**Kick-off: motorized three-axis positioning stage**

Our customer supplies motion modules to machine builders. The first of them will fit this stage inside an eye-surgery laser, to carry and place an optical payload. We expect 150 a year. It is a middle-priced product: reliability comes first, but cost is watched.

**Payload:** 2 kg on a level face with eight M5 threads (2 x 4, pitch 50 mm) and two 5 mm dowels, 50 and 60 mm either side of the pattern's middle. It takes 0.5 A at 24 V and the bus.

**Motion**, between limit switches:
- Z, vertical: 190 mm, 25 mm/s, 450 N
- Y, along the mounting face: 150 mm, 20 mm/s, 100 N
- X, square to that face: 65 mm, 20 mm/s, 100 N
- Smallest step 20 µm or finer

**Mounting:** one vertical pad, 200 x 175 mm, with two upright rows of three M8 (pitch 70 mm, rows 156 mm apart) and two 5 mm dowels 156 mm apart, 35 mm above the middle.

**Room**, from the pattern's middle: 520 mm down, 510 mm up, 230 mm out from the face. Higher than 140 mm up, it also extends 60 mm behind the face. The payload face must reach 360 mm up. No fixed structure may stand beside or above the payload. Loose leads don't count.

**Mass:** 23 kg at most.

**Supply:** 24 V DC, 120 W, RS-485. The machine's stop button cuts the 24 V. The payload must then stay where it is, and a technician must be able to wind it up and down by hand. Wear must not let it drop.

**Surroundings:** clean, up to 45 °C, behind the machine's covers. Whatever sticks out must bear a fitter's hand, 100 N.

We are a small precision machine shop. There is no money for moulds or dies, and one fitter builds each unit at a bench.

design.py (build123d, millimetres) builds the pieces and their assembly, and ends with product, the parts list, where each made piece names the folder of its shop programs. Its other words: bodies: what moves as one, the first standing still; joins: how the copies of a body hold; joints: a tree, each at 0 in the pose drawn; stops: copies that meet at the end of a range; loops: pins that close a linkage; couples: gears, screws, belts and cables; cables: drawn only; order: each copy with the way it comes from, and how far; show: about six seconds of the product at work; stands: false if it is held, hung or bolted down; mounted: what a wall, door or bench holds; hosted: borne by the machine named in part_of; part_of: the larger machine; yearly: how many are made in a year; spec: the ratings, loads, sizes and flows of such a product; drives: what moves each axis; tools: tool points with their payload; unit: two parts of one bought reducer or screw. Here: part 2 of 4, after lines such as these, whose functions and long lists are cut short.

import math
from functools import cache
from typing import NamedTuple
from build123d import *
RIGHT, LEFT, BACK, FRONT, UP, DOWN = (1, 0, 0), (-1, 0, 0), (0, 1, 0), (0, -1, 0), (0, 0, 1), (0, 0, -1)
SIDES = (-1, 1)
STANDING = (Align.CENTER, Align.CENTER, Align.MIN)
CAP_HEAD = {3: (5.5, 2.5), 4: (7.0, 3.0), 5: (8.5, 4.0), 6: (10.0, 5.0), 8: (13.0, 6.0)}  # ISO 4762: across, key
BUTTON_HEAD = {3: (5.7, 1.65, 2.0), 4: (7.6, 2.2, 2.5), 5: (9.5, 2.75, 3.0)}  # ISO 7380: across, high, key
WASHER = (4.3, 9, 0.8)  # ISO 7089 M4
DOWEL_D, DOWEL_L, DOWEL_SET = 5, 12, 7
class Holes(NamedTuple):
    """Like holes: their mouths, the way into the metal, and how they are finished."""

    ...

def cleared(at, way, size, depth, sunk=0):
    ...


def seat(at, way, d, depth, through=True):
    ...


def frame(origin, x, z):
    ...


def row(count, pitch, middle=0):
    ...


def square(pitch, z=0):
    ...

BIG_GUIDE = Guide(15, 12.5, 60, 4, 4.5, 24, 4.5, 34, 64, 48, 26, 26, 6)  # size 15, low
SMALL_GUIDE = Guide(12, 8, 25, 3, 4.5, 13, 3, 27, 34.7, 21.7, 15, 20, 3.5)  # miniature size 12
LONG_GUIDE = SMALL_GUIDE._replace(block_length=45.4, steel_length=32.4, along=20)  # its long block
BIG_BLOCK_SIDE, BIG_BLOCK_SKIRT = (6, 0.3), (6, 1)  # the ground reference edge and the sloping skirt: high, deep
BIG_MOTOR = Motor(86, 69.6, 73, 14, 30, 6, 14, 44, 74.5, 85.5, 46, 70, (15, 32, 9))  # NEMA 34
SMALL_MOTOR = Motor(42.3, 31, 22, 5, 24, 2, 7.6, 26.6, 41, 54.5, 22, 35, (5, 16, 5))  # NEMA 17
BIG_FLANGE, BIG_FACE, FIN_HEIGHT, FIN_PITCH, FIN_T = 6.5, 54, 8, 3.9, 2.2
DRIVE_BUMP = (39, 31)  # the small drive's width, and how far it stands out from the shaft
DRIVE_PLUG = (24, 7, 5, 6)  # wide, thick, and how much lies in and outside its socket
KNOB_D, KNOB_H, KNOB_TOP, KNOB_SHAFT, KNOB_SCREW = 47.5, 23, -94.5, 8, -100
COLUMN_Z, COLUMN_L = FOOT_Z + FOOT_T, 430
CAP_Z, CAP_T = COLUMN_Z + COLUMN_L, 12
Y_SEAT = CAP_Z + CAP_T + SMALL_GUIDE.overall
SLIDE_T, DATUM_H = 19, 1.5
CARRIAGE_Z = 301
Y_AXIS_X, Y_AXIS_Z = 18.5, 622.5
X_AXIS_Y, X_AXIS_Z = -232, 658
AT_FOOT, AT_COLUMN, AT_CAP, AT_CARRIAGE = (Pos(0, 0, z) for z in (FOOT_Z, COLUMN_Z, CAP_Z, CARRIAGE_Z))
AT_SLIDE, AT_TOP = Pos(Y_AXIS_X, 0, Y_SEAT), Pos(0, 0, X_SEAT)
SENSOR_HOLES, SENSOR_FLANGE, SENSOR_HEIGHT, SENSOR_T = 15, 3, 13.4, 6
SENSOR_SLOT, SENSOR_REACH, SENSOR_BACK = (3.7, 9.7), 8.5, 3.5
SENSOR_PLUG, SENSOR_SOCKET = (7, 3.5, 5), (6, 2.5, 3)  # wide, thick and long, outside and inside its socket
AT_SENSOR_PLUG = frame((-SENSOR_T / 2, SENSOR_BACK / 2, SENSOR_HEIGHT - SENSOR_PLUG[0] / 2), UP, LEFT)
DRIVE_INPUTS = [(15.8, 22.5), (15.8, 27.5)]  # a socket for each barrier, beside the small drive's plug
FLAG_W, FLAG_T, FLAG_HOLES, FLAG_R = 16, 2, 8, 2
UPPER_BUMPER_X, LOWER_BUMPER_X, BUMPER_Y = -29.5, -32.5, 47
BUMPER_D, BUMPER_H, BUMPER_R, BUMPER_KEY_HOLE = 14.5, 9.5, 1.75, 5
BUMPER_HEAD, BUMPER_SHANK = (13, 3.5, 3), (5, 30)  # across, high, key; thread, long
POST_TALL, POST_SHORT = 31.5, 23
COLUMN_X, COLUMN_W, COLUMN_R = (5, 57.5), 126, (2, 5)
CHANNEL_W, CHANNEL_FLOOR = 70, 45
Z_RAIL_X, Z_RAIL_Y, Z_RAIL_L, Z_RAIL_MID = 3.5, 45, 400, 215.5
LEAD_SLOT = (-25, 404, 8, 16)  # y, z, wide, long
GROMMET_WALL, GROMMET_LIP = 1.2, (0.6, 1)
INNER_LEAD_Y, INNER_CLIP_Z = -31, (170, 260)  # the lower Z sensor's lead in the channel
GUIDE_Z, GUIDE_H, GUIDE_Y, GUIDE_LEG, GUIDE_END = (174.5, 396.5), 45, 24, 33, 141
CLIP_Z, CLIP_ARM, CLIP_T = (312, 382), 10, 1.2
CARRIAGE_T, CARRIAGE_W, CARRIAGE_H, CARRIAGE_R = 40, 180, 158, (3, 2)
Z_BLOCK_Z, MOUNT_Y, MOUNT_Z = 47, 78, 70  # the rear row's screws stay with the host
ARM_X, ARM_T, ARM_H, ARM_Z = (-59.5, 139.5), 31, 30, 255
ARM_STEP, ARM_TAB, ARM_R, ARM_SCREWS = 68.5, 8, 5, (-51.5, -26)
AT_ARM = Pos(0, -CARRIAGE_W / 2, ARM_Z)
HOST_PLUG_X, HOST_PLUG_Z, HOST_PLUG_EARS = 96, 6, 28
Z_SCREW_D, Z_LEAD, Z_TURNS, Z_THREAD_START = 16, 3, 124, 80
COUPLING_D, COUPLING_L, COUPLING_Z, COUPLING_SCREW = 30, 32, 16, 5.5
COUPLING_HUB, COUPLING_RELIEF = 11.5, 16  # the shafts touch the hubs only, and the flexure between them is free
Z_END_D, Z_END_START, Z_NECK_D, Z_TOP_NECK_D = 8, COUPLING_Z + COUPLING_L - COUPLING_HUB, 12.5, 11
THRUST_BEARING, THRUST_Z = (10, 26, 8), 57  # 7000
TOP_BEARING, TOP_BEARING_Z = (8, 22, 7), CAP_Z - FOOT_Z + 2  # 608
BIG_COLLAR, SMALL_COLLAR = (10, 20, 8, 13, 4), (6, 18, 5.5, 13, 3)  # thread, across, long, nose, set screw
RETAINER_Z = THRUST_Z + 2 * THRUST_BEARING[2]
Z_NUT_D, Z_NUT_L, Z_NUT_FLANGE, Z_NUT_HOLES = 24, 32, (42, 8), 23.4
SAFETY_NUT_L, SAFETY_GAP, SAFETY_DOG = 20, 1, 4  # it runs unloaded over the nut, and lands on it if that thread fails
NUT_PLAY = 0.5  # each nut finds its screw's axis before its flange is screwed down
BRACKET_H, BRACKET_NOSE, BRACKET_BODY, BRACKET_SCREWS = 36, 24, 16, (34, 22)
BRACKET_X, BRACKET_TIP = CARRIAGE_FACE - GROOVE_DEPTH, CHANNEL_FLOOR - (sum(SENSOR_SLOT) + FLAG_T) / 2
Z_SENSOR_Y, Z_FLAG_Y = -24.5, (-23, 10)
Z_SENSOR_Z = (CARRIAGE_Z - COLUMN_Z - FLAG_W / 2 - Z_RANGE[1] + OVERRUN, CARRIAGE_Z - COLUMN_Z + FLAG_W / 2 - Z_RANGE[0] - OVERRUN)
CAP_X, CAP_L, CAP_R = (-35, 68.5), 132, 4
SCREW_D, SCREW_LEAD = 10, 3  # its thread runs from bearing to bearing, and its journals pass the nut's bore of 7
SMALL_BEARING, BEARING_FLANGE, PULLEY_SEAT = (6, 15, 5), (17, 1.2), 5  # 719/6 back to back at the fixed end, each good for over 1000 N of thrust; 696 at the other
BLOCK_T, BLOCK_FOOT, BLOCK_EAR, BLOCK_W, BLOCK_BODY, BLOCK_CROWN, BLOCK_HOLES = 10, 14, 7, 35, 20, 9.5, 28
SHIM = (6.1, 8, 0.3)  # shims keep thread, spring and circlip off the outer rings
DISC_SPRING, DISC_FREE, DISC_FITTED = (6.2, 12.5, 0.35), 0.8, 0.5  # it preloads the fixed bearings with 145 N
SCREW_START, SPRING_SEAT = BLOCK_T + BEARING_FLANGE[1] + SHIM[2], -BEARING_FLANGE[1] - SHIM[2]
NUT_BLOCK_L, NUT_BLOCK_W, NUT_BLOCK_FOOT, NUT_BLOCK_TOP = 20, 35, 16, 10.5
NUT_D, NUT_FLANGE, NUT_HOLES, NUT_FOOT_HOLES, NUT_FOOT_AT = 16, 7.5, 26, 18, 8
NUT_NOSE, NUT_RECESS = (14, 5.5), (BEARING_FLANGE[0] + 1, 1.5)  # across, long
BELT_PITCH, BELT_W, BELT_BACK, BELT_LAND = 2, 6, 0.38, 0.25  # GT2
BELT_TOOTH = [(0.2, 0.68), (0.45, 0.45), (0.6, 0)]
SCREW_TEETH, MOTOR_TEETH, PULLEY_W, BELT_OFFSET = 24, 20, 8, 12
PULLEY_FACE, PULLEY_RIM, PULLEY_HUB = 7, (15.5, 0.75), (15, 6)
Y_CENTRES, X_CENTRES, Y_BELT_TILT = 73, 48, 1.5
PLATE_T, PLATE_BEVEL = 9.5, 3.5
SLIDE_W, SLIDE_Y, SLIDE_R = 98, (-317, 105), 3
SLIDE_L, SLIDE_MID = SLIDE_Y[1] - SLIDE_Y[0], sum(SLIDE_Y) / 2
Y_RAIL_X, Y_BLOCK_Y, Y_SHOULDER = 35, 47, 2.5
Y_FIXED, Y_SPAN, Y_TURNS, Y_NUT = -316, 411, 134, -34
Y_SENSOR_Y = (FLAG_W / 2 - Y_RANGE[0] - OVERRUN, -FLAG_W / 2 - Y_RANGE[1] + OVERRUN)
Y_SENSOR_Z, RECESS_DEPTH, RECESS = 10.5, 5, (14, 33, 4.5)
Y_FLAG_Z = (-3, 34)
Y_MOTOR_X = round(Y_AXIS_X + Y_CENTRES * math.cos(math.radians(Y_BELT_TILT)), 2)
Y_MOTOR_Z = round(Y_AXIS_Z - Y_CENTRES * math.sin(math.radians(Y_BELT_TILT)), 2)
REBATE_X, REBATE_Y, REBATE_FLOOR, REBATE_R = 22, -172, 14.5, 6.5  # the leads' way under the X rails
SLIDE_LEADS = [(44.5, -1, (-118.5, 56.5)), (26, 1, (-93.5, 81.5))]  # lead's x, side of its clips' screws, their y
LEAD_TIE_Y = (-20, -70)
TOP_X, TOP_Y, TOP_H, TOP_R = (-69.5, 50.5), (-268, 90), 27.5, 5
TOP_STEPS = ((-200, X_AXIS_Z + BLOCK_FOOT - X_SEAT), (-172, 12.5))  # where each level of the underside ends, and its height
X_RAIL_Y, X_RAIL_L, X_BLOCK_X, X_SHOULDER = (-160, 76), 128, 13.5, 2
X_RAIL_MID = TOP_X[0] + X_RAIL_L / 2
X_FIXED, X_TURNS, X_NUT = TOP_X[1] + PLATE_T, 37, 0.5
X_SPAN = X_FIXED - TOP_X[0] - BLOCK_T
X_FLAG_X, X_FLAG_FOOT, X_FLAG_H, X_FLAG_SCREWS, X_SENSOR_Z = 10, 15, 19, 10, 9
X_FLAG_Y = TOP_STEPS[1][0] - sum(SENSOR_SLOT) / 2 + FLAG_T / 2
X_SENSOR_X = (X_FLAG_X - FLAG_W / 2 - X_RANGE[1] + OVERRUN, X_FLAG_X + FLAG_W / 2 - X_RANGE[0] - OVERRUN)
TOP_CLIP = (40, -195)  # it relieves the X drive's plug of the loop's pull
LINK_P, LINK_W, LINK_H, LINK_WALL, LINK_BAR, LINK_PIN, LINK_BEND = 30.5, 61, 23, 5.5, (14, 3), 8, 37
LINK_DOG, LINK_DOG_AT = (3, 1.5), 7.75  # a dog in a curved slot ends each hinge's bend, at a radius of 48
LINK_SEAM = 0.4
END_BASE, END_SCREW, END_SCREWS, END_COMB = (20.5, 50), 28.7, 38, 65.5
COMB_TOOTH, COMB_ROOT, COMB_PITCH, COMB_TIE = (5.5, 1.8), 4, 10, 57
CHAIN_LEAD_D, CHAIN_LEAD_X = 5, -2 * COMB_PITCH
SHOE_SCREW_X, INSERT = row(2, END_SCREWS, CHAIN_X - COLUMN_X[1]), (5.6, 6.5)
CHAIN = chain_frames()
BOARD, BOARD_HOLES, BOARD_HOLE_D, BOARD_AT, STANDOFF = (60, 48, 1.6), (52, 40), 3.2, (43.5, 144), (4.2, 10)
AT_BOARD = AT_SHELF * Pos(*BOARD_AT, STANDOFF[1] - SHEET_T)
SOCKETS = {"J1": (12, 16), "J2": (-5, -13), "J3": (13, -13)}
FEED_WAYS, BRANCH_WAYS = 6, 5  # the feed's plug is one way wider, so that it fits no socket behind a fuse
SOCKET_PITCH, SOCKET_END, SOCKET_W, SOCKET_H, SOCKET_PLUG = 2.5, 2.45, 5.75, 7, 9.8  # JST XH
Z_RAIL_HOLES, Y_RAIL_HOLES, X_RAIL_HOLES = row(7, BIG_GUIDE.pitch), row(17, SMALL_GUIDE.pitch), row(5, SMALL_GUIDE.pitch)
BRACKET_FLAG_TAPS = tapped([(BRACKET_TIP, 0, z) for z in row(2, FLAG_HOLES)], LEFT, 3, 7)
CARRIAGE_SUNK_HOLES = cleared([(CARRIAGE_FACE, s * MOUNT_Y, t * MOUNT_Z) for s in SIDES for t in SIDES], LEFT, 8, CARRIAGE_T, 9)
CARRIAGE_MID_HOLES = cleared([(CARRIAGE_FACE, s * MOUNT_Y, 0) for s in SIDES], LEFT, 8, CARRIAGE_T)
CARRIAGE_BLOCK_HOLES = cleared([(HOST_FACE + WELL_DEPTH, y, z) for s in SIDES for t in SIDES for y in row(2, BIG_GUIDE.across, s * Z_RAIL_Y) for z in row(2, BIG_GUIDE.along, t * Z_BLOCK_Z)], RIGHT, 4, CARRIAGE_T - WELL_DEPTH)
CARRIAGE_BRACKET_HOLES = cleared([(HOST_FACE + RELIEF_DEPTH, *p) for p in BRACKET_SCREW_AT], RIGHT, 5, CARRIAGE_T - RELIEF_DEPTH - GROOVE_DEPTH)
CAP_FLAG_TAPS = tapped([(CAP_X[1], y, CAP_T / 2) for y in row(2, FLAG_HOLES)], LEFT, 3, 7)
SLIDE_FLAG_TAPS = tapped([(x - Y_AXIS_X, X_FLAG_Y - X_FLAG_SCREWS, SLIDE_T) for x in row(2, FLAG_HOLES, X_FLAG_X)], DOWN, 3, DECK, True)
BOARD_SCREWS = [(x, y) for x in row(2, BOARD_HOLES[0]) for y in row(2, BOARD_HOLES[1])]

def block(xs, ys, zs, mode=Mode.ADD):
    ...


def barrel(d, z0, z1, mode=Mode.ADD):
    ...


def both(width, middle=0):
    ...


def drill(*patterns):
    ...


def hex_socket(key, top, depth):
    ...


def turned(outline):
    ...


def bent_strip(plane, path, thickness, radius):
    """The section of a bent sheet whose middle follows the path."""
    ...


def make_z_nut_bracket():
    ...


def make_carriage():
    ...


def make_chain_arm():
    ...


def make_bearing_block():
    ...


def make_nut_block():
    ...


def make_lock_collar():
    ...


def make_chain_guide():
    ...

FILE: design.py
def make_z_flag():
    with BuildPart() as flag:
        with BuildSketch():
            with Locations((sum(Z_FLAG_Y) / 2, 0)):
                RectangleRounded(Z_FLAG_Y[1] - Z_FLAG_Y[0], FLAG_W, 1)
        extrude(amount=FLAG_T)
        drill(cleared([(0, y, FLAG_T) for y in row(2, FLAG_HOLES)], DOWN, 3, FLAG_T))
    return flag.part


def make_y_flag():
    with BuildPart() as flag:
        with BuildSketch():
            with Locations((0, sum(Y_FLAG_Z) / 2)):
                RectangleRounded(FLAG_W, Y_FLAG_Z[1] - Y_FLAG_Z[0], 1)
        extrude(amount=FLAG_T)
        drill(cleared([(x, CAP_T / 2, FLAG_T) for x in row(2, FLAG_HOLES)], DOWN, 3, FLAG_T))
    return flag.part


def make_x_flag():
    t = FLAG_T
    with BuildPart() as flag:
        extrude(bent_strip(Plane.YZ, [(-X_FLAG_FOOT, t / 2), (-t / 2, t / 2), (-t / 2, X_FLAG_H)], t, FLAG_R), amount=FLAG_W / 2, both=True)
        drill(cleared([(x, -X_FLAG_SCREWS, t) for x in row(2, FLAG_HOLES)], DOWN, 3, t))
    return flag.part


def make_junction_board():
    with BuildPart() as board:
        block(both(BOARD[0]), both(BOARD[1]), (0, BOARD[2]))
        drill(Holes([(*p, 0) for p in BOARD_SCREWS], UP, BOARD_HOLE_D, BOARD[2]))
    return board.part


# Bought: fasteners


def shank(d, length):
    tip = 0.12 * d
    turned([(0, 0), (0, -length), (d / 2 - tip, -length), (d / 2, tip - length), (d / 2, 0)])


@cache
def make_cap_screw(d, length):
    across, key = CAP_HEAD[d]
    with BuildPart() as screw:
        barrel(across, 0, d)
        chamfer(screw.edges().group_by(Axis.Z)[-1], d / 10)
        shank(d, length)
        hex_socket(key, d, 0.55 * d)
    return screw.part


@cache
def make_button_screw(d, length):
    across, high, key = BUTTON_HEAD[d]
    with BuildPart() as screw:
        turned([(0, 0), (across / 2, 0), (across / 2, 0.15 * high), (0.45 * across, 0.45 * high), (0.36 * across, 0.8 * high), (0.26 * across, high), (0, high)])
        shank(d, length)
        hex_socket(key, high, 0.65 * high)
    return screw.part


@cache
def make_set_screw(d, length):
    with BuildPart() as screw:
        shank(d, length)
        hex_socket(d / 2, 0, 0.4 * length)
    return screw.part


def make_nut(d, flats, high):
    with BuildPart() as nut:
        with BuildSketch():
            RegularPolygon(flats / 2, 6, major_radius=False)
            Circle(d / 2, mode=Mode.SUBTRACT)
        extrude(amount=high)
    return nut.part


def make_dowel():
    with BuildPart() as dowel:
        barrel(DOWEL_D, 0, DOWEL_L)
        chamfer(dowel.edges().filter_by(GeomType.CIRCLE), 0.5)
    return dowel.part


def make_sleeve(bore, across, length):
    """A standoff, insert, washer or shim."""
    with BuildPart() as sleeve:
        barrel(across, 0, length)
        barrel(bore, 0, length, Mode.SUBTRACT)
    return sleeve.part


CIRCLIPS = {6: (5.7, 0.7, 2.7), 8: (7.6, 0.8, 3.2)}  # DIN 471: groove, thickness, lugs


def make_circlip(shaft):
    groove, thick, lug = CIRCLIPS[shaft]
    with BuildPart() as clip:
        with BuildSketch():
            Circle(groove / 2 + lug)
            Rectangle(6.3, groove, align=(Align.CENTER, Align.MAX), mode=Mode.INTERSECT)
            Circle(groove / 2 + 0.45 * lug)
            Circle(groove / 2, mode=Mode.SUBTRACT)
            Rectangle(1.5, 2 * groove, align=(Align.CENTER, Align.MAX), mode=Mode.SUBTRACT)
        extrude(amount=thick)
    return clip.part


def make_disc_spring():
    """Pressed from its free height to its fitted one; the inner edge bears at z = 0, the outer one below."""
    bore, across, thick = DISC_SPRING
    with BuildPart() as spring:
        turned([(bore / 2, 0), (bore / 2, -thick), (across / 2, -DISC_FITTED), (across / 2, thick - DISC_FITTED)])
    return spring.part


def make_grommet():
    """It lines the column's slot, from the channel's floor at z = 0."""
    wide, long = LEAD_SLOT[2:]
    wall, (lip, thick) = COLUMN_X[1] - CHANNEL_FLOOR, GROMMET_LIP
    with BuildPart() as grommet:
        for grown, z, length, mode in ((0, 0, wall, Mode.ADD), (lip, -thick, thick, Mode.ADD), (lip, wall, thick, Mode.ADD), (-GROMMET_WALL, -thick, wall + 2 * thick, Mode.SUBTRACT)):
            with BuildSketch(Plane.XY.offset(z)):
                SlotOverall(long + 2 * grown, wide + 2 * grown)
            extrude(amount=length, mode=mode)
    return grommet.part


def make_bumper():
    with BuildPart() as bumper:
        barrel(BUMPER_D, 0, BUMPER_H)
        fillet(bumper.edges().group_by(Axis.Z)[-1], BUMPER_R)
        barrel(BUMPER_HEAD[0], 0, BUMPER_HEAD[1], Mode.SUBTRACT)
        barrel(BUMPER_KEY_HOLE, 0, BUMPER_H, Mode.SUBTRACT)
    return bumper.part


def make_bumper_screw():
    across, high, key = BUMPER_HEAD
    with BuildPart() as screw:
        barrel(across, 0, high)
        shank(*BUMPER_SHANK)
        hex_socket(key, high, 2.5)
    return screw.part


def make_cable_clip():
    """A P-clip for a 4 mm lead, which runs along y."""
    t, r = CLIP_T, 2
    with BuildPart() as clip:
        with BuildSketch(Plane.XZ):
            with Locations((0, r + t)):
                Circle(r + t)
            Rectangle(CLIP_ARM + 5, 2 * t, align=Align.MIN)
            with Locations((0, r + t)):
                Circle(r, mode=Mode.SUBTRACT)
        extrude(amount=5, both=True)
        fillet(clip.edges().filter_by(Axis.Z).group_by(Axis.X)[-1], 4)
        drill(Holes([(CLIP_ARM, 0, 0)], UP, 4.4, 2 * t))
    return clip.part


def make_cable_tie(width, height, radius):
    """Closed round a bundle that runs along z."""
    with BuildPart() as tie:
        with BuildSketch():
            RectangleRounded(width + 2, height + 2, radius + 1)
            RectangleRounded(width, height, radius, mode=Mode.SUBTRACT)
        extrude(amount=1.25, both=True)
        block(both(4), (height / 2 + 0.2, height / 2 + 3.7), both(4.5))
    return tie.part


# Bought: guides, bearings and screws


def rail_section(guide, play=0):
    w, n, h = guide.width / 2 + play, 0.42 * guide.width + play, guide.height
    side = [(w, 0), (w, 0.45 * h), (n, 0.58 * h), (n, 0.68 * h), (w, 0.8 * h), (w, 0.95 * h + play), (w - 0.05 * h, h + play)]
    with BuildSketch(Plane.YZ) as section:
        Polygon(*side, *[(-y, z) for y, z in reversed(side)], align=None)
    return section.sketch


def make_rail(guide, length, holes):
    with BuildPart() as rail:
        extrude(rail_section(guide), amount=length / 2, both=True)
        drill(Holes([(x, 0, guide.height) for x in holes], DOWN, guide.screw + 0.5, guide.height, sink=(CAP_HEAD[guide.screw][0] + 0.5, guide.sink)))
    return rail.part


def block_taps(guide):
    return Holes([(x, y, guide.overall) for x in row(2, guide.along) for y in row(2, guide.across)], DOWN, guide.screw, guide.thread)


def cap_screw_places(guide):
    """The two small screws that hold each end cap; z = 0 is the cap's outer face."""
    inset = 0.11 * guide.block_width
    return [Plane((s * guide.block_length / 2, y, guide.overall - inset), z_dir=(s, 0, 0)) for s in SIDES for y in row(2, guide.block_width - 2 * inset)]


def make_guide_block(guide):
    steel, half, head = both(guide.steel_length), guide.block_width / 2, guide.screw - 1
    with BuildPart() as runner:
        block(steel, (-half, half), (guide.gap, guide.overall))
        chamfer(runner.edges().filter_by(Axis.X).group_by(Axis.Z)[-1], 0.3)
        if guide is BIG_GUIDE:
            (edge, step), (skirt, slope) = BIG_BLOCK_SIDE, BIG_BLOCK_SKIRT
            with BuildSketch(Plane.YZ) as flanks:
                Polygon((half - step - slope, guide.gap), (half, guide.gap), (half, guide.overall - edge), (half - step, guide.overall - edge), (half - step, guide.gap + skirt), align=None)
                mirror(about=Plane.YZ)
            extrude(flanks.sketch, amount=guide.steel_length / 2, both=True, mode=Mode.SUBTRACT)
        extrude(rail_section(guide, 0.05), amount=guide.block_length, both=True, mode=Mode.SUBTRACT)
        with Locations(*cap_screw_places(guide)):
            barrel(head, (guide.steel_length - guide.block_length) / 2, 0)
            block(both(0.7 * head), both(0.2 * head), (-0.5, 0), Mode.SUBTRACT)
            block(both(0.2 * head), both(0.7 * head), (-0.5, 0), Mode.SUBTRACT)
        drill(block_taps(guide))
    return runner.part


def make_block_caps(guide):
    with BuildPart() as caps:
        for s in SIDES:
            block((s * guide.steel_length / 2, s * guide.block_length / 2), both(guide.block_width - 0.6), (guide.gap, guide.overall - 0.6))
        extrude(rail_section(guide, 0.15), amount=guide.block_length, both=True, mode=Mode.SUBTRACT)
        with Locations(*cap_screw_places(guide)):
            barrel(guide.screw - 0.9, (guide.steel_length - guide.block_length) / 2, 0, Mode.SUBTRACT)
    return caps.part


def balls(size):
    """The radius of the balls' circle, and of a ball."""
    return (size[0] + size[1]) / 4, 0.15 * (size[1] - size[0])


def ball_track(size, play=0, mode=Mode.ADD):
    """The row of balls as one ring of eight-sided section"""
    circle, ball = balls(size)
    with BuildSketch(Plane.XZ) as section:
        with Locations((circle, size[2] / 2)):
            RegularPolygon(ball + play, 8, rotation=22.5)
    revolve(section.sketch, Axis.Z, mode=mode)


def make_inner_ring(size):
    circle, ball = balls(size)
    with BuildPart() as ring:
        barrel(2 * circle - 1.2 * ball, 0, size[2])
        barrel(size[0], 0, size[2], Mode.SUBTRACT)
        ball_track(size, 0.03, Mode.SUBTRACT)
    return ring.part


def make_outer_ring(size, flange=None):
    """With its balls and shields; a flange lies at z = 0."""
    (_, outside, width), (circle, ball) = size, balls(size)
    with BuildPart() as ring:
        barrel(outside, 0, width)
        if flange:
            barrel(flange[0], 0, flange[1])
        barrel(2 * circle - 1.2 * ball + 0.1, 0, width, Mode.SUBTRACT)
        for z0, z1 in ((0, 0.3), (0.6, width - 0.6), (width - 0.3, width)):
            barrel(2 * circle + 1.2 * ball, z0, z1, Mode.SUBTRACT)
        ball_track(size)
    return ring.part


def trapezoid_thread(d, pitch, turns):
    """A right-hand trapezoidal thread along z: crest, root and flanks are ruled between helices, turn by turn."""
    crest, root, land = d / 2, (d - pitch) / 2, 0.366 * pitch
    corners = [(crest, 0), (crest, land), (root, pitch / 2), (root, pitch / 2 + land), (crest, pitch)]
    angles = [k * math.tau / 12 for k in range(13)]
    helices = [Edge.make_spline([Vector(r * math.cos(a), r * math.sin(a), z + pitch * a / math.tau) for a in angles], [Vector(0, r, pitch / math.tau)] * 2, parameters=angles, scale=False) for r, z in corners]
    turn = [Face.make_surface_from_curves(a, b) for a, b in zip(helices, helices[1:])]
    start = pitch + land / 2
    two_turns, below = Shell(turn + [Pos(0, 0, pitch) * f for f in turn]), Solid.make_cylinder(d, start + 1, Plane.XY.offset(-1))
    first, last = two_turns.cut(below).faces(), two_turns.intersect(below).faces()
    end = Face(Wire.combine([e for e in first.edges() if all(abs((e @ t).Z - start) < 1e-3 for t in (0, 1))], 1e-4)[0])
    strips = [(0, [end, *first]), *[(k, turn) for k in range(2, turns)], (turns, [*last, end])]
    return Solid(Shell([Pos(0, 0, pitch * k - start) * f for k, faces in strips for f in faces]))


def floating_end(bearing, at, shim=0):
    """The outline of a screw's far end: journal and circlip groove."""
    r, (groove, thick, _), clip = bearing[0] / 2, CIRCLIPS[bearing[0]], at + bearing[2] + shim
    end = clip + thick + 1.6
    return [(0, at), (r, at), (r, clip), (groove / 2, clip), (groove / 2, clip + thick + 0.1), (r, clip + thick + 0.1), (r, end - 0.3), (r - 0.3, end), (0, end)]


def make_z_screw():
    r, end, stub = THRUST_BEARING[0] / 2, Z_END_D / 2, THRUST_Z - BIG_COLLAR[2] - 1
    with BuildPart() as ends:
        turned([(0, Z_END_START), (end - 0.3, Z_END_START), (end, Z_END_START + 0.3), (end, stub), (r, stub), (r, RETAINER_Z), (Z_NECK_D / 2, RETAINER_Z), (Z_NECK_D / 2, Z_THREAD_START), (0, Z_THREAD_START)])
        block((-Z_END_D, 0.5 - end), both(Z_END_D), (Z_END_START, stub - 1), Mode.SUBTRACT)
        barrel(Z_TOP_NECK_D, Z_THREAD_START + Z_LEAD * Z_TURNS, TOP_BEARING_Z)
        turned(floating_end(TOP_BEARING, TOP_BEARING_Z))
    with BuildPart() as screw:
        add(Pos(0, 0, Z_THREAD_START) * trapezoid_thread(Z_SCREW_D, Z_LEAD, Z_TURNS))
        add(ends.part)
    return screw.part


def make_lead_screw(turns):
    """z = 0 is the fixed block's outer face."""
    r, end, tip = SMALL_BEARING[0] / 2, PULLEY_SEAT / 2, -BELT_OFFSET - PULLEY_W / 2
    with BuildPart() as ends:
        turned([(0, tip), (end - 0.3, tip), (end, tip + 0.3), (end, tip + PULLEY_W), (r, tip + PULLEY_W), (r, SCREW_START), (0, SCREW_START)])
        block((SMALL_MOTOR.flat, r), both(PULLEY_SEAT), (tip + 1.5, tip + PULLEY_W - 1.5), Mode.SUBTRACT)
        turned(floating_end(SMALL_BEARING, SCREW_START + SCREW_LEAD * turns, SHIM[2]))
    with BuildPart() as screw:
        add(Pos(0, 0, SCREW_START) * trapezoid_thread(SCREW_D, SCREW_LEAD, turns))
        add(ends.part)
    return screw.part


Z_NUT_FLANGE_HOLES = cleared(square(Z_NUT_HOLES, -Z_NUT_FLANGE[1]), UP, 4, Z_NUT_FLANGE[1])
NUT_FLANGE_HOLES = cleared([(x, 0, NUT_FLANGE) for x in row(2, NUT_HOLES)], DOWN, 3, NUT_FLANGE, 3.3)


def make_z_nut():
    """Fitted flange up, so that the column's weight presses it onto the bracket; its thread is a plain bore"""
    top = -Z_NUT_FLANGE[1]
    with BuildPart() as nut:
        barrel(Z_NUT_D - NUT_PLAY, 0, Z_NUT_L)
        chamfer(nut.edges().group_by(Axis.Z)[-1], 1)
        barrel(Z_NUT_FLANGE[0], top, 0)
        block(both(SAFETY_DOG), both(Z_NUT_D - 1), (top - SAFETY_DOG, top))
        barrel(Z_SCREW_D + 0.06, top - SAFETY_DOG, Z_NUT_L, Mode.SUBTRACT)
        drill(Z_NUT_FLANGE_HOLES)
    return nut.part


def make_z_safety_nut():
    """The nut's two dogs keep it from turning, and its gap shows the nut's wear; its thread is a plain bore"""
    foot = -Z_NUT_FLANGE[1] - SAFETY_GAP
    with BuildPart() as nut:
        barrel(Z_NUT_D, foot - SAFETY_NUT_L, foot)
        chamfer(nut.edges().group_by(Axis.Z)[0], 1)
        block(both(SAFETY_DOG + 0.04), both(Z_NUT_D), (foot - SAFETY_DOG, foot), Mode.SUBTRACT)
        barrel(Z_SCREW_D + 0.06, foot - SAFETY_NUT_L, foot, Mode.SUBTRACT)
    return nut.part


def make_lead_nut():
    """Its nose comes screwed and pinned into the flange; its preloaded thread is a plain bore"""
    with BuildPart() as nut:
        barrel(NUT_D - NUT_PLAY, 0.2 - NUT_BLOCK_L, 0)
        chamfer(nut.edges().group_by(Axis.Z)[0], 0.5)
        barrel(NUT_NOSE[0], 0, NUT_NOSE[1])
        barrel(SCREW_D + 0.06, -NUT_BLOCK_L, NUT_NOSE[1], Mode.SUBTRACT)
    return nut.part


def make_lead_nut_flange():
    """Of metal, so that its screws keep their clamp."""
    with BuildPart() as flange:
        block(both(NUT_BLOCK_W), both(2 * NUT_BLOCK_TOP), (0, NUT_FLANGE))
        barrel(NUT_NOSE[0], 0, NUT_FLANGE, Mode.SUBTRACT)
        barrel(NUT_RECESS[0], NUT_FLANGE - NUT_RECESS[1], NUT_FLANGE, Mode.SUBTRACT)
        drill(NUT_FLANGE_HOLES)
    return flange.part


COUPLING_TAPS = [Holes([(-COUPLING_D / 2, 0, z)], RIGHT, 4, COUPLING_D / 2) for z in (COUPLING_SCREW, COUPLING_L - COUPLING_SCREW)]


def make_coupling():
    with BuildPart() as coupling:
        barrel(COUPLING_D, 0, COUPLING_L)
        chamfer(coupling.edges().filter_by(GeomType.CIRCLE), 0.5)
        barrel(BIG_MOTOR.shaft + 0.02, 0, COUPLING_HUB, Mode.SUBTRACT)
        barrel(COUPLING_RELIEF, COUPLING_HUB, COUPLING_L - COUPLING_HUB, Mode.SUBTRACT)
        barrel(Z_END_D + 0.02, 0, COUPLING_L, Mode.SUBTRACT)
        for k, z in enumerate(row(4, 2.4, COUPLING_L / 2)):  # the flexure's slits
            with Locations(Rot(0, 0, 90 * k)):
                block((-9, COUPLING_D), both(2 * COUPLING_D), both(0.8, z), Mode.SUBTRACT)
        drill(*COUPLING_TAPS)
    return coupling.part


# Bought: belts and pulleys


def pitch_radius(teeth):
    return teeth * BELT_PITCH / (2 * math.pi)


def belt_slant(centres):
    slant = math.asin((pitch_radius(SCREW_TEETH) - pitch_radius(MOTOR_TEETH)) / centres)
    return slant, centres * math.cos(slant)


def pulley_phases(centres):
    """How far the screw's and the motor's pulley are turned, so that a groove takes a tooth of the belt."""
    slant, run = belt_slant(centres)
    top = 90 - math.degrees(slant)
    return (top + 180 / SCREW_TEETH) % (360 / SCREW_TEETH), (top + (run / BELT_PITCH - 0.5) * 360 / MOTOR_TEETH) % (360 / MOTOR_TEETH)

def make_belt(centres):
    r1, r2, (a, run) = pitch_radius(SCREW_TEETH), pitch_radius(MOTOR_TEETH), belt_slant(centres)
    wrap = r2 * (math.pi - 2 * a)

    def point(s, out):
        if s < run:
            return (r1 + out) * math.sin(a) + s * math.cos(a), (r1 + out) * math.cos(a) - s * math.sin(a)
        if s < run + wrap:
            return centres + (r2 + out) * math.sin(a + (s - run) / r2), (r2 + out) * math.cos(a + (s - run) / r2)
        if s < 2 * run + wrap:
            x, y = point(2 * run + wrap - s, out)
            return x, -y
        angle = (s - 2 * run - wrap) / r1 - a
        return -(r1 + out) * math.sin(angle), -(r1 + out) * math.cos(angle)

    teeth = round((2 * run + wrap + r1 * (math.pi + 2 * a)) / BELT_PITCH)
    tooth = [(-u, depth) for u, depth in reversed(BELT_TOOTH)] + BELT_TOOTH + [(BELT_PITCH / 2, 0)]
    with BuildPart() as belt:
        with BuildSketch():
            with BuildLine():
                first, second = point(0, BELT_BACK), point(run, BELT_BACK)
                Line(first, second)
                ThreePointArc(second, (centres + r2 + BELT_BACK, 0), (second[0], -second[1]))
                Line((second[0], -second[1]), (first[0], -first[1]))
                ThreePointArc((first[0], -first[1]), (-r1 - BELT_BACK, 0), first)
            make_face()
            Polygon(*[point((k + 0.5) * BELT_PITCH + u, -BELT_LAND - depth) for k in range(teeth) for u, depth in tooth][::-1], align=None, mode=Mode.SUBTRACT)
        extrude(amount=BELT_W / 2, both=True)
    return belt.part


def pulley_teeth(teeth):
    tip = pitch_radius(teeth) - BELT_LAND
    with BuildSketch() as section:
        Circle(tip)
        with PolarLocations(tip, teeth):
            Polygon((0.3, -0.75), (0.3, 0.75), (-0.55, 0.52), (-0.78, 0.22), (-0.78, -0.22), (-0.55, -0.52), align=None, mode=Mode.SUBTRACT)
    return section.sketch


PULLEY_HUB_MID = PULLEY_FACE / 2 + PULLEY_RIM[1] + PULLEY_HUB[1] / 2
SCREW_PULLEY_TAPS = [Holes([(8 * x, 8 * y, 0)], (-x, -y, 0), 3, 8) for x, y in ((1, 0), (0, 1))]
MOTOR_PULLEY_TAPS = [Holes([(8 * x, 8 * y, PULLEY_HUB_MID)], (-x, -y, 0), 3, 8) for x, y in ((1, 0), (0, 1))]


def make_screw_pulley():
    with BuildPart() as pulley:
        extrude(pulley_teeth(SCREW_TEETH), amount=PULLEY_W / 2, both=True)
        drill(seat([(0, 0, PULLEY_W / 2)], DOWN, PULLEY_SEAT + 0.02, PULLEY_W), *SCREW_PULLEY_TAPS)
    return pulley.part


def make_motor_pulley():
    rim = PULLEY_FACE / 2 + PULLEY_RIM[1]
    with BuildPart() as pulley:
        extrude(pulley_teeth(MOTOR_TEETH), amount=PULLEY_FACE / 2, both=True)
        for s in SIDES:
            barrel(PULLEY_RIM[0], s * PULLEY_FACE / 2, s * rim)
        barrel(PULLEY_HUB[0], rim, rim + PULLEY_HUB[1])
        drill(seat([(0, 0, -rim)], UP, SMALL_MOTOR.shaft + 0.02, 2 * rim + PULLEY_HUB[1]), *MOTOR_PULLEY_TAPS)
    return pulley.part


# Bought: steppers with built-in drives. The flange lies on z = 0, the body below, the connectors toward +y


def motor_section(motor, bevel=3):
    with BuildSketch() as section:
        Rectangle(motor.side, motor.side)
        if motor is BIG_MOTOR:  # corners relieved for the flange screws
            with GridLocations(motor.side, motor.side, 2, 2):
                Rectangle(motor.side - BIG_FACE, motor.side - BIG_FACE, mode=Mode.SUBTRACT)
            inner, outer = section.vertices().group_by(lambda v: round(math.hypot(v.X, v.Y)))
            fillet(inner, 6)
            fillet(section.vertices().sort_by_distance((0, 0, 0))[-len(outer):], 2.5)
        else:
            chamfer(section.vertices(), bevel)
    return section.sketch


def motor_slice(motor, start, end, bevel=3):
    extrude(Pos(0, 0, -start) * motor_section(motor, bevel), amount=end - start, dir=DOWN)


def end_turns(motor):
    """How far the coils stand out of the stack."""
    return motor.side / 15


def bearing_faces(motor):
    """The undersides of the front and the rear bearing."""
    return -motor.bearing[2], -motor.stack - 1 - motor.bearing[2]


SMALL_MOTOR_TAPS = Holes(square(SMALL_MOTOR.holes), DOWN, 3, 4.5)


def make_front_bell(motor):
    with BuildPart() as bell:
        motor_slice(motor, 0, motor.bell)
        if motor is BIG_MOTOR:
            with BuildSketch():
                RectangleRounded(motor.side, motor.side, 4)
            extrude(amount=-BIG_FLANGE)
        barrel(motor.pilot, 0, 2)
        barrel(motor.slots + 1, -motor.bell, end_turns(motor) + 0.5 - motor.bell, Mode.SUBTRACT)
        barrel(motor.bearing[1], -motor.bell, 0, Mode.SUBTRACT)
        barrel(motor.shaft + 2, 0, 2, Mode.SUBTRACT)
        drill(cleared(square(motor.holes), DOWN, 5, BIG_FLANGE) if motor is BIG_MOTOR else SMALL_MOTOR_TAPS)
    return bell.part


def pole_sizes(motor):
    """A pole's width, and the radii between which its coil lies."""
    return 0.17 * motor.rotor, 0.56 * motor.rotor, 0.45 * motor.slots


def make_stator(motor):
    width, inner, _ = pole_sizes(motor)
    with BuildPart() as stator:
        motor_slice(motor, motor.bell, motor.stack, 6)
        with BuildSketch(Plane.XY.offset(-motor.bell)):
            Circle(motor.slots / 2)
            Circle(inner - 0.1, mode=Mode.SUBTRACT)
            with PolarLocations(motor.slots / 2, 8):
                Rectangle(motor.slots - motor.rotor, width, mode=Mode.SUBTRACT)
            with PolarLocations(motor.rotor / 2, 8, start_angle=22.5):
                Rectangle(0.2 * motor.rotor, 0.07 * motor.rotor)
            Circle(motor.rotor / 2 + 0.2)
        extrude(amount=motor.bell - motor.stack, mode=Mode.SUBTRACT)
    return stator.part


def make_coils(motor):
    width, inner, outer = pole_sizes(motor)
    stack = motor.stack - motor.bell
    with BuildPart() as coil:
        with BuildSketch(Plane.YZ.offset(inner)):
            RectangleRounded(0.8 * inner, stack + 2 * end_turns(motor), 0.1 * motor.rotor)
            Rectangle(width, stack, mode=Mode.SUBTRACT)
        extrude(amount=outer - inner)
    with BuildPart() as coils:
        with Locations((0, 0, -motor.bell - stack / 2)):
            with PolarLocations(0, 8):
                add(coil.part)
    return coils.part


def make_rotor(motor):
    """Shaft, two cups and the magnet between them."""
    middle, tail = -(motor.bell + motor.stack) / 2, bearing_faces(motor)[1] - 1
    with BuildPart() as rotor:
        barrel(motor.shaft, 0, motor.shaft_length)
        chamfer(rotor.edges().group_by(Axis.Z)[-1], 0.3)
        barrel(motor.bearing[0], tail, 0)
        barrel(motor.rotor, -motor.stack + 0.5, -motor.bell - 0.5)
        barrel(2 * motor.rotor, middle - 1, middle + 1, Mode.SUBTRACT)
        barrel(motor.rotor - 2, middle - 1, middle + 1)
        block((motor.flat, motor.shaft), both(motor.shaft), (motor.shaft_length - 15, motor.shaft_length), Mode.SUBTRACT)
        if motor is BIG_MOTOR:
            barrel(KNOB_SHAFT, KNOB_TOP - 14, tail)
            block(both(KNOB_SHAFT), (-KNOB_SHAFT, 0.5 - KNOB_SHAFT / 2), (KNOB_TOP - 14, KNOB_TOP), Mode.SUBTRACT)
        barrel(1.2 * motor.bearing[0], 2 - motor.housing, 4.5 - motor.housing)  # the encoder's magnet
        barrel(motor.bearing[0], 4.5 - motor.housing, tail)
    return rotor.part


def make_motor_bearings(motor):
    bore, outside, width = motor.bearing
    with BuildPart() as bearings:
        for z in bearing_faces(motor):
            barrel(outside, z, z + width)
            barrel(bore + 0.06, z, z + width, Mode.SUBTRACT)
    return bearings.part


def drive_bump(start, end):
    block(both(DRIVE_BUMP[0]), (0, DRIVE_BUMP[1]), (-end, -start))


def plug_place(motor):
    if motor is BIG_MOTOR:
        return frame((0, motor.side / 2, 8 - motor.housing), LEFT, BACK)
    return frame((0, DRIVE_BUMP[1] - 6, -motor.length), LEFT, DOWN)


def drive_socket(motor):
    with Locations(plug_place(motor)):
        block(both(DRIVE_PLUG[0] + 0.04), both(DRIVE_PLUG[1] - 0.04), (-DRIVE_PLUG[2], 0), Mode.SUBTRACT)


def input_places():
    return [frame((*p, -SMALL_MOTOR.length), LEFT, DOWN) for p in DRIVE_INPUTS]


def sensor_socket(*places):
    with Locations(*places):
        block(both(SENSOR_SOCKET[0] + 0.04), both(SENSOR_SOCKET[1] - 0.04), (-SENSOR_SOCKET[2], 0), Mode.SUBTRACT)


def make_drive_housing(motor):
    rear = bearing_faces(motor)[1]
    with BuildPart() as housing:
        motor_slice(motor, motor.stack, motor.housing)
        if motor is SMALL_MOTOR:
            drive_bump(motor.stack, motor.housing)
        else:
            drive_socket(motor)
        barrel(motor.slots + 1, -motor.stack - end_turns(motor) - 0.5, -motor.stack, Mode.SUBTRACT)
        barrel(motor.bearing[1], rear, -motor.stack, Mode.SUBTRACT)
        barrel(motor.bearing[1] - 4, -motor.housing, rear, Mode.SUBTRACT)
        barrel(motor.slots, -motor.housing, rear - 2, Mode.SUBTRACT)
    return housing.part


def make_drive_board(motor):
    top, size = -motor.housing, motor.side
    with BuildPart() as board:
        barrel(motor.slots + 2, top - 1.6, top)
        with PolarLocations(0.28 * size, 4, start_angle=45):  # bridges and controller, under the heat sink
            block(both(0.16 * size), both(0.16 * size), (top - 3.2, top - 1.6))
        with PolarLocations(0.29 * size, 4):  # capacitors
            barrel(0.13 * size, top, top + 0.12 * size)
        if motor is BIG_MOTOR:
            barrel(KNOB_SHAFT + 2, top - 1.6, top, Mode.SUBTRACT)
        else:
            block(both(4), both(4), (top, top + 1))  # the encoder's chip
    return board.part


def make_heat_sink(motor):
    end = -motor.length
    with BuildPart() as sink:
        motor_slice(motor, motor.housing, motor.length)
        if motor is BIG_MOTOR:
            for x in row(22, FIN_PITCH):
                wing = abs(x) > BIG_FACE / 2
                block(both(FIN_T, x), both(BIG_FACE - 5 if wing else motor.side), (end - (3 if wing else FIN_HEIGHT), end))
            barrel(KNOB_SHAFT + 2, end - FIN_HEIGHT, -motor.housing, Mode.SUBTRACT)
        else:
            drive_bump(motor.housing, motor.length)
            drive_socket(motor)
            sensor_socket(*input_places())
            for x in row(7, 4):
                block(both(2, x), (-14, 18), (end, end + 6), Mode.SUBTRACT)
            with Locations(*[(x, -motor.side / 2, end) for x in row(2, 20.5)]):  # scallops for the case screws
                Cone(3, 0.5, 10, align=STANDING, mode=Mode.SUBTRACT)
        barrel(motor.slots + 2, -motor.housing - 3.2, -motor.housing, Mode.SUBTRACT)
    return sink.part


def make_knob():
    lobe = 0.23 * KNOB_D
    with BuildPart() as knob:
        with BuildSketch(Plane.XY.offset(KNOB_TOP)) as plan:
            with PolarLocations(KNOB_D / 2 - lobe, 4):
                Circle(lobe)
            Circle(KNOB_D / 4)
            fillet([v for v in plan.vertices() if abs(abs(v.X) - abs(v.Y)) < 0.01], 25)
        extrude(amount=-KNOB_H)
        fillet(knob.edges().group_by(Axis.Z)[0], 3)
        barrel(KNOB_SHAFT + 0.02, KNOB_TOP - 15, KNOB_TOP, Mode.SUBTRACT)
        drill(KNOB_TAP)
    return knob.part


KNOB_TAP = Holes([(0, -KNOB_D / 2, KNOB_SCREW)], BACK, 4, KNOB_D / 2)


# Bought: sensors, plugs and the chain


def make_sensor():
    """It lies on z = 0; the flag passes along x, and the fork opens toward -y."""
    with BuildPart() as sensor:
        block(both(SENSOR_T), (-SENSOR_REACH, SENSOR_BACK), (0, SENSOR_HEIGHT))
        block(both(SENSOR_HOLES + 7), both(2 * SENSOR_BACK), (0, SENSOR_FLANGE))
        block(both(SENSOR_T), (-SENSOR_REACH, 0), SENSOR_SLOT, Mode.SUBTRACT)
        drill(Holes([(x, 0, 0) for x in row(2, SENSOR_HOLES)], UP, 3.2, SENSOR_FLANGE))
        sensor_socket(AT_SENSOR_PLUG)
    return sensor.part


def make_sensor_plug():
    """Small enough to pass the column's grommet."""
    with BuildPart() as plug:
        block(both(SENSOR_PLUG[0]), both(SENSOR_PLUG[1]), (0, SENSOR_PLUG[2]))
        block(both(SENSOR_SOCKET[0]), both(SENSOR_SOCKET[1]), (-SENSOR_SOCKET[2], 0))
    return plug.part


def make_plug(width, thick, length, ways, rows):
    """A latching crimp housing; its wires enter at z = 0."""
    pitch = (width - 1) / ways
    with BuildPart() as plug:
        block(both(width), both(thick), (0, length))
        block(both(3.5), (thick / 2, thick / 2 + 1.5), (0.25 * length, 0.9 * length))
        with Locations((0, 0, length)):
            with GridLocations(pitch, thick / rows, ways, rows):
                Box(0.6 * pitch, 0.6 * pitch, length, mode=Mode.SUBTRACT)
    return plug.part


def make_drive_plug():
    with BuildPart() as plug:
        block(both(DRIVE_PLUG[0]), both(DRIVE_PLUG[1]), (-DRIVE_PLUG[2], DRIVE_PLUG[3]))
        block(both(4), (DRIVE_PLUG[1] / 2, DRIVE_PLUG[1] / 2 + 1), (0, 5))
    return plug.part


def socket_length(ways):
    return (ways - 1) * SOCKET_PITCH + 2 * SOCKET_END


def make_board_socket(ways):
    with BuildPart() as socket:
        block(both(socket_length(ways)), both(SOCKET_W), (0, SOCKET_H))
        block(both(socket_length(ways) - 1.6), both(SOCKET_W - 1.6), (2, SOCKET_H), Mode.SUBTRACT)
        block(both(socket_length(ways) - 6.9), (0, SOCKET_W), (3, SOCKET_H), Mode.SUBTRACT)
    return socket.part


def make_board_plug(ways):
    with BuildPart() as plug:
        block(both(socket_length(ways) - 1.7), both(SOCKET_W - 1.7), (2, SOCKET_PLUG))
        block(both(socket_length(ways) - 7), (0, SOCKET_W / 2), (3, SOCKET_PLUG))
    return plug.part


def make_host_socket():
    with BuildPart() as socket:
        block(both(HOST_PLUG_EARS + 8), both(8), (0, 2))
        block(both(19), (-9, 8), (0, 12))
        block(both(15), (-2, 8), (2, 10), Mode.SUBTRACT)
        block(both(3.5), (0, 8), (12, 13.5))
        drill(Holes([(x, 0, 0) for x in row(2, HOST_PLUG_EARS)], UP, 3.2, 2))
    return socket.part


def cheeks(hinge, way, outer):
    """The round side plates at one hinge of the chain: the outer ones have holes and stop slots, the inner ones pins and dogs."""
    half, layer = LINK_W / 2, LINK_WALL / 2 - 0.1
    for s in SIDES:
        start = s * (half if outer else half - LINK_WALL + layer)
        with BuildSketch(Plane.YZ.offset(start)) as plate:
            with Locations((hinge, 0)):
                Circle(LINK_H / 2)
                with Locations((way * 7, 0)):
                    Rectangle(14, LINK_H)
                if outer:
                    Circle(LINK_PIN / 2 + 0.1, mode=Mode.SUBTRACT)
        extrude(plate.sketch, amount=-s * layer)
        if outer:
            with BuildSketch(Plane.YZ.offset(start - s * layer)) as slot:
                with BuildLine(mode=Mode.PRIVATE):
                    arc = CenterArc((hinge, 0), LINK_DOG_AT, 90 + 90 * way - LINK_BEND, 2 * LINK_BEND)
                SlotArc(arc, LINK_DOG[0] + 0.05)
            extrude(slot.sketch, amount=LINK_DOG[1], dir=(s, 0, 0), mode=Mode.SUBTRACT)
        else:
            with Locations(Plane((start, hinge, 0), z_dir=(s, 0, 0))):
                barrel(LINK_PIN, 0, layer)
            with Locations(Plane((start, hinge + way * LINK_DOG_AT, 0), z_dir=(s, 0, 0))):
                barrel(LINK_DOG[0], 0, LINK_DOG[1])


def make_chain_link():
    with BuildPart() as link:
        block(both(LINK_W), (LINK_H / 2 + 0.4, LINK_P - LINK_H / 2 - 0.4), both(LINK_H))
        block(both(LINK_W - 2 * LINK_WALL), both(LINK_BAR[0], LINK_P / 2), both(LINK_H))
        block(both(LINK_W - 2 * LINK_WALL), (0, LINK_P), both(LINK_H - 2 * LINK_BAR[1]), Mode.SUBTRACT)
        block(both(1.5, 7), both(LINK_BAR[0] + 3, LINK_P / 2), both(LINK_H - 2 * LINK_BAR[1]))  # separator
        block(both(10, 4), both(LINK_BAR[0] + 3, LINK_P / 2), (LINK_BAR[1] - LINK_H / 2, LINK_BAR[1] + 1 - LINK_H / 2))
        for x in row(2, LINK_W - 2 * LINK_WALL - LINK_SEAM):  # the seams at which the crossbars snap open
            for s in SIDES:
                block(both(LINK_SEAM, x), (0, LINK_P), (s * (LINK_H / 2 - LINK_SEAM), s * LINK_H / 2), Mode.SUBTRACT)
        cheeks(0, 1, False)
        cheeks(LINK_P, -1, True)
    return link.part


def end_holes(way):
    return cleared([(x, way * END_SCREW, -way * (LINK_H / 2 - LINK_BAR[1])) for x in row(2, END_SCREWS)], (0, 0, -way), 4, LINK_BAR[1])


def make_chain_end(way):
    """way is 1 for the upper end, which has pins, and -1 for the lower one, which has holes."""
    low, floor = -way * LINK_H / 2, -way * (LINK_H / 2 - LINK_BAR[1])
    wall = [(LINK_H / 2 + 0.4, -1), (END_BASE[1], -1), (END_BASE[1], -0.3), (END_BASE[0] + 6, 1), (LINK_H / 2 + 0.4, 1)]
    with BuildPart() as end:
        with BuildSketch(Plane.YZ):
            Polygon(*[(way * y, way * z * LINK_H / 2) for y, z in wall], align=None)
        extrude(amount=LINK_W / 2, both=True)
        block(both(LINK_W - 2 * LINK_WALL), both(2 * END_COMB), both(LINK_H), Mode.SUBTRACT)
        block(both(LINK_W - 2 * LINK_WALL), (way * END_BASE[0], way * END_BASE[1]), (low, floor))
        block(both(4 * COMB_PITCH + COMB_TOOTH[0]), (way * END_BASE[1], way * (END_BASE[1] + COMB_ROOT)), (low, floor))
        for x in row(5, COMB_PITCH):  # comb, with room for a tie under each tooth
            block(both(COMB_TOOTH[0], x), (way * END_BASE[1], way * END_COMB), (floor - way * COMB_TOOTH[1], floor))
            block(both(COMB_TOOTH[0] + 2, x), (way * (END_COMB - 2), way * END_COMB), (low, floor))
        cheeks(0, way, way < 0)
        drill(end_holes(way))
    return end.part


# Places

AT_HOUSING, AT_RETAINER = AT_COLUMN, AT_FOOT * Pos(0, 0, RETAINER_Z)
AT_Z_ROTOR = AT_FOOT * Rot(0, 0, 180)
AT_Z_COLLAR = AT_Z_ROTOR * Pos(0, 0, THRUST_Z)
AT_COUPLING = AT_FOOT * Pos(0, 0, COUPLING_Z)
Z_RAILS = [AT_COLUMN * frame((Z_RAIL_X, s * Z_RAIL_Y, Z_RAIL_MID), UP, LEFT) for s in SIDES]
Z_BLOCKS = [AT_CARRIAGE * frame((Z_RAIL_X, s * Z_RAIL_Y, t * Z_BLOCK_Z), UP, LEFT) for t in SIDES for s in SIDES]
Y_RAILS = [AT_SLIDE * frame((s * Y_RAIL_X, SLIDE_MID, 0), BACK, DOWN) for s in SIDES]
Y_BLOCKS = [AT_SLIDE * frame((s * Y_RAIL_X, t * Y_BLOCK_Y, 0), BACK, DOWN) for t in SIDES for s in SIDES]
X_RAILS = [AT_TOP * frame((X_RAIL_MID, y, 0), RIGHT, DOWN) for y in X_RAIL_Y]
X_BLOCKS = [AT_TOP * frame((X_BLOCK_X, y, 0), RIGHT, DOWN) for y in X_RAIL_Y]
BUMPERS = [Pos(x, s * BUMPER_Y, z) for x, z in ((UPPER_BUMPER_X, CARRIAGE_Z + CARRIAGE_H / 2), (LOWER_BUMPER_X, COLUMN_Z)) for s in SIDES]
BUMPER_HEADS = [p * Pos(0, 0, high - BUMPER_H) for p, high in zip(BUMPERS, (POST_TALL, POST_TALL, POST_SHORT, POST_SHORT))]
SENSORS = [
    *[AT_COLUMN * frame((CHANNEL_FLOOR, Z_SENSOR_Y, z), DOWN, LEFT) for z in Z_SENSOR_Z],
    *[AT_SLIDE * frame((SLIDE_W / 2 - RECESS_DEPTH, y, Y_SENSOR_Z), BACK, RIGHT) for y in Y_SENSOR_Y],
    *[AT_TOP * frame((x, TOP_STEPS[1][0], X_SENSOR_Z), RIGHT, FRONT) for x in X_SENSOR_X],
]
CLIPS = [
    *[AT_COLUMN * frame((COLUMN_X[1], LEAD_SLOT[0], z), FRONT, RIGHT) for z in CLIP_Z],
    *[AT_SLIDE * frame((x, y, REBATE_FLOOR), (side, 0, 0), UP) for x, side, ys in SLIDE_LEADS for y in ys],
    *[AT_COLUMN * frame((CHANNEL_FLOOR, INNER_LEAD_Y, z), BACK, LEFT) for z in INNER_CLIP_Z],
    AT_TOP * frame((*TOP_CLIP, TOP_H), BACK, UP),
]
IN_CLIP = CLIP_T + 2  # from a clip's seat to its lead's middle
LEAD_TIES = [AT_SLIDE * frame((SLIDE_LEADS[0][0] + 1.1, y, REBATE_FLOOR + IN_CLIP), LEFT, BACK) for y in LEAD_TIE_Y]
COMB_TOP = LINK_BAR[1] - LINK_H / 2
AT_COMB_TIE = CHAIN[-1] * frame((CHAIN_LEAD_X, COMB_TIE, COMB_TOP + (CHAIN_LEAD_D - COMB_TOOTH[1]) / 2), LEFT, BACK)
AT_LOWER_END = CHAIN[0]
GUIDES = [AT_COLUMN * Pos(COLUMN_X[1], GUIDE_Y, z) for z in GUIDE_Z]
AT_HOST_SOCKET = AT_ARM * frame((HOST_PLUG_X, ARM_TAB - ARM_T, HOST_PLUG_Z), LEFT, BACK)
BOARD_SOCKETS = [AT_BOARD * Pos(*p, BOARD[2]) for p in SOCKETS.values()]


class Spindle(NamedTuple):
    """The places of a belt-driven axis: its fixed block, nut block, belt and motor."""

    fixed: Location
    span: float
    turns: int
    nut: Location
    belt: Location
    centres: float
    motor: Location
    motor_gap: float
    hub: Location

    @property
    def screw(self):
        return self.belt * Rot(0, 0, pulley_phases(self.centres)[0]) * Pos(0, 0, BELT_OFFSET)

    @property
    def pulley(self):
        return self.screw * Pos(0, 0, -BELT_OFFSET)

    @property
    def motor_axis(self):
        return self.belt * Pos(self.centres, 0, 0) * Rot(0, 0, pulley_phases(self.centres)[1])

    @property
    def rotor(self):
        return self.motor_axis * Pos(0, 0, self.motor_gap) * Rot(180, 0, 0)

    @property
    def collar(self):
        return self.screw * Pos(0, 0, SPRING_SEAT - DISC_FITTED)

    @property
    def floating(self):
        return self.fixed * Pos(0, 0, SCREW_START + SCREW_LEAD * self.turns)

    @property
    def shims(self):
        return [self.fixed * Pos(0, 0, z) for z in (SCREW_START - SHIM[2], SPRING_SEAT)] + [self.floating * Pos(0, 0, SMALL_BEARING[2])]

    @property
    def flange(self):
        return self.nut * Pos(0, 0, NUT_BLOCK_L)

    @property
    def bearings(self):
        return [self.fixed * Pos(0, 0, BLOCK_T + BEARING_FLANGE[1]) * Rot(180, 0, 0), self.fixed * Pos(0, 0, -BEARING_FLANGE[1])]

    @property
    def blocks(self):
        return [self.fixed, self.fixed * Pos(0, 0, self.span)]


Y_SPINDLE = Spindle(
    frame((Y_AXIS_X, Y_FIXED, Y_AXIS_Z), LEFT, BACK), Y_SPAN, Y_TURNS, frame((Y_AXIS_X, Y_NUT, Y_AXIS_Z), LEFT, BACK),
    frame((Y_AXIS_X, Y_FIXED - BELT_OFFSET, Y_AXIS_Z), RIGHT, BACK) * Rot(0, 0, Y_BELT_TILT), Y_CENTRES,
    frame((Y_MOTOR_X, SLIDE_Y[0], Y_MOTOR_Z), DOWN, FRONT), SLIDE_Y[0] - Y_FIXED + BELT_OFFSET, Rot(180, 0, 0),
)
X_SPINDLE = Spindle(
    frame((X_FIXED, X_AXIS_Y, X_AXIS_Z), FRONT, LEFT), X_SPAN, X_TURNS, frame((X_NUT, X_AXIS_Y, X_AXIS_Z), BACK, RIGHT),
    frame((X_FIXED + BELT_OFFSET, X_AXIS_Y, X_AXIS_Z), UP, LEFT), X_CENTRES,
    frame((TOP_X[1], X_AXIS_Y, X_AXIS_Z + X_CENTRES), DOWN, RIGHT), PLATE_T + BELT_OFFSET, Rot(0, 0, 0),
)
SPINDLES = (Y_SPINDLE, X_SPINDLE)
AT_Y_PLATE, AT_X_PLATE = (s.motor * Rot(0, 0, 90) for s in SPINDLES)
DRIVE_PLUGS = [s.motor * plug_place(SMALL_MOTOR) for s in SPINDLES] + [AT_FOOT * plug_place(BIG_MOTOR)]
SENSOR_PLUGS = [p * AT_SENSOR_PLUG for p in SENSORS] + [s.motor * p for s in SPINDLES for p in input_places()]
BIG_COIL, SMALL_COIL, HEAD_COIL = Pos(-213, 360, 1), Pos(-80, 246, 0), frame((121, -276, 548), RIGHT, FRONT)
COIL_TIES = [frame((-150.5, 422.5, 9.5), (2, 1, 0), (1, -2, 0)), frame((-248.5, 277, 8.2), (1, 1, 0), (1, -1, 0))]
WIRE_TIES = [frame((131.7, -262, 599), FRONT, (-1, 0, 9)), frame((-28, -224.6, 699), (5, 0, 3), (-3, -1, 5))]
WHITE_PLUGS = [frame((207, -262, 624), (1, 0, 1), (1, -1.5, -1)), frame((-264, 298, 25), FRONT, LEFT), frame((-252, 336, 26), (-1, -2, 0), (-2, 1, 0)), frame((47, 62, 84), RIGHT, UP)]
BLACK_PLUGS = [frame((114, -290, 504), (1, 0, 2), (-2, 0, 1)), frame((79, -62, 308), (1, 0, -1), (1, 0, 1)), frame((-192, 203, 3), BACK, RIGHT), frame((-142, 200, 16), BACK, RIGHT)]


def seated(place, holes):
    """Where the screws of these clearance holes bear."""
    return [place * Plane(Vector(p) + Vector(holes.way) * holes.sink[1], z_dir=-Vector(holes.way)).location for p in holes.at]


def over(place, holes, grip):
    """Where screws bear that go through grip of other pieces into these tapped holes."""
    return [place * Plane(Vector(p) - Vector(holes.way) * grip, z_dir=-Vector(holes.way)).location for p in holes.at]


def set_screw_at(place, holes, tip, length):
    """A radial set screw whose tip stands so far from the axis."""
    return place * Plane(Vector(0, 0, holes.at[0][2]) - Vector(holes.way) * (tip + length), z_dir=-Vector(holes.way)).location


if __name__ == "__main__":
    cap, button, grub = make_cap_screw, make_button_screw, make_set_screw
    dowel, bumper, bumper_screw, bumper_nut = make_dowel(), make_bumper(), make_bumper_screw(), make_nut(5, 8, 2.5)
    clip, sensor, sensor_plug = make_cable_clip(), make_sensor(), make_sensor_plug()
    standoff, insert, washer, shim = make_sleeve(3, *STANDOFF), make_sleeve(4, *INSERT), make_sleeve(*WASHER), make_sleeve(*SHIM)
    z_rail, y_rail, x_rail = make_rail(BIG_GUIDE, Z_RAIL_L, Z_RAIL_HOLES), make_rail(SMALL_GUIDE, SLIDE_L, Y_RAIL_HOLES), make_rail(SMALL_GUIDE, X_RAIL_L, X_RAIL_HOLES)
    big_block, big_caps, small_block, small_caps, long_block, long_caps = (make(guide) for guide in (BIG_GUIDE, SMALL_GUIDE, LONG_GUIDE) for make in (make_guide_block, make_block_caps))
    thrust_inner, thrust_outer = make_inner_ring(THRUST_BEARING), make_outer_ring(THRUST_BEARING)
    small_inner, flanged_outer, plain_outer = make_inner_ring(SMALL_BEARING), make_outer_ring(SMALL_BEARING, BEARING_FLANGE), make_outer_ring(SMALL_BEARING)
    bearing_block, nut_block, lead_nut, nut_flange = make_bearing_block(), make_nut_block(), make_lead_nut(), make_lead_nut_flange()
    collar, disc_spring, circlip, screw_pulley, motor_pulley = make_lock_collar(), make_disc_spring(), make_circlip(6), make_screw_pulley(), make_motor_pulley()
    bell, stator, coils, rotor, bearings, housing, drive, sink = (make(SMALL_MOTOR) for make in (make_front_bell, make_stator, make_coils, make_rotor, make_motor_bearings, make_drive_housing, make_drive_board, make_heat_sink))
    guide, link, socket, board_plug = make_chain_guide(), make_chain_link(), make_board_socket(BRANCH_WAYS), make_board_plug(BRANCH_WAYS)
    drive_plug, white_plug, black_plug = make_drive_plug(), make_plug(10, 10, 18, 2, 2), make_plug(13, 6, 14, 5, 2)
    coil_tie, wire_tie, lead_tie = make_cable_tie(23, 14, 6.7), make_cable_tie(4, 4, 1.9), make_cable_tie(6.5, 4.2, 1.5)
    thrust_places = [AT_FOOT * Pos(0, 0, THRUST_Z + k * THRUST_BEARING[2]) for k in (1, 0)]
    at_top_bearing, at_z_nut = AT_FOOT * Pos(0, 0, TOP_BEARING_Z), AT_CARRIAGE * frame((0, 0, BRACKET_H / 2), RIGHT, DOWN)
    chain_end_seats = seated(AT_LOWER_END, end_holes(-1)) + seated(CHAIN[-1], end_holes(1))
    pulley_tips = (SMALL_MOTOR.flat, SMALL_MOTOR.shaft / 2)

    assembly = Compound(children=[
        AT_CARRIAGE * make_carriage(),  # Carriage-1
        *[p * cap(8, 50) for holes in (CARRIAGE_SUNK_HOLES, CARRIAGE_MID_HOLES) for p in seated(AT_CARRIAGE, holes) if p.position.Y < 0],  # Host screw
        *[p * big_block for p in Z_BLOCKS],  # Z block
        *[p * big_caps for p in Z_BLOCKS],  # Z block end caps
        *[p * cap(4, 20) for p in seated(AT_CARRIAGE, CARRIAGE_BLOCK_HOLES)],  # Z block screw
        AT_CARRIAGE * make_z_nut_bracket(),  # Z nut bracket-1
        *[p * cap(5, 20) for p in seated(AT_CARRIAGE, CARRIAGE_BRACKET_HOLES)],  # Bracket screw
        at_z_nut * make_z_nut(),  # Z nut-1
        at_z_nut * make_z_safety_nut(),  # Z safety nut-1
        *[p * cap(4, 16) for p in seated(at_z_nut, Z_NUT_FLANGE_HOLES)],  # Z nut screw
        AT_CARRIAGE * frame((BRACKET_TIP, 0, 0), BACK, RIGHT) * make_z_flag(),  # Z flag-1
        AT_CAP * frame((CAP_X[1], 0, 0), BACK, RIGHT) * make_y_flag(),  # Y flag-1
        Pos(X_FLAG_X, X_FLAG_Y, Y_SEAT + SLIDE_T) * make_x_flag(),  # X flag-1
        *[p * button(3, 6) for at, holes in ((AT_CARRIAGE, BRACKET_FLAG_TAPS), (AT_CAP, CAP_FLAG_TAPS), (AT_SLIDE, SLIDE_FLAG_TAPS)) for p in over(at, holes, FLAG_T)],  # Flag screw
        AT_ARM * make_chain_arm(),  # Chain arm-1
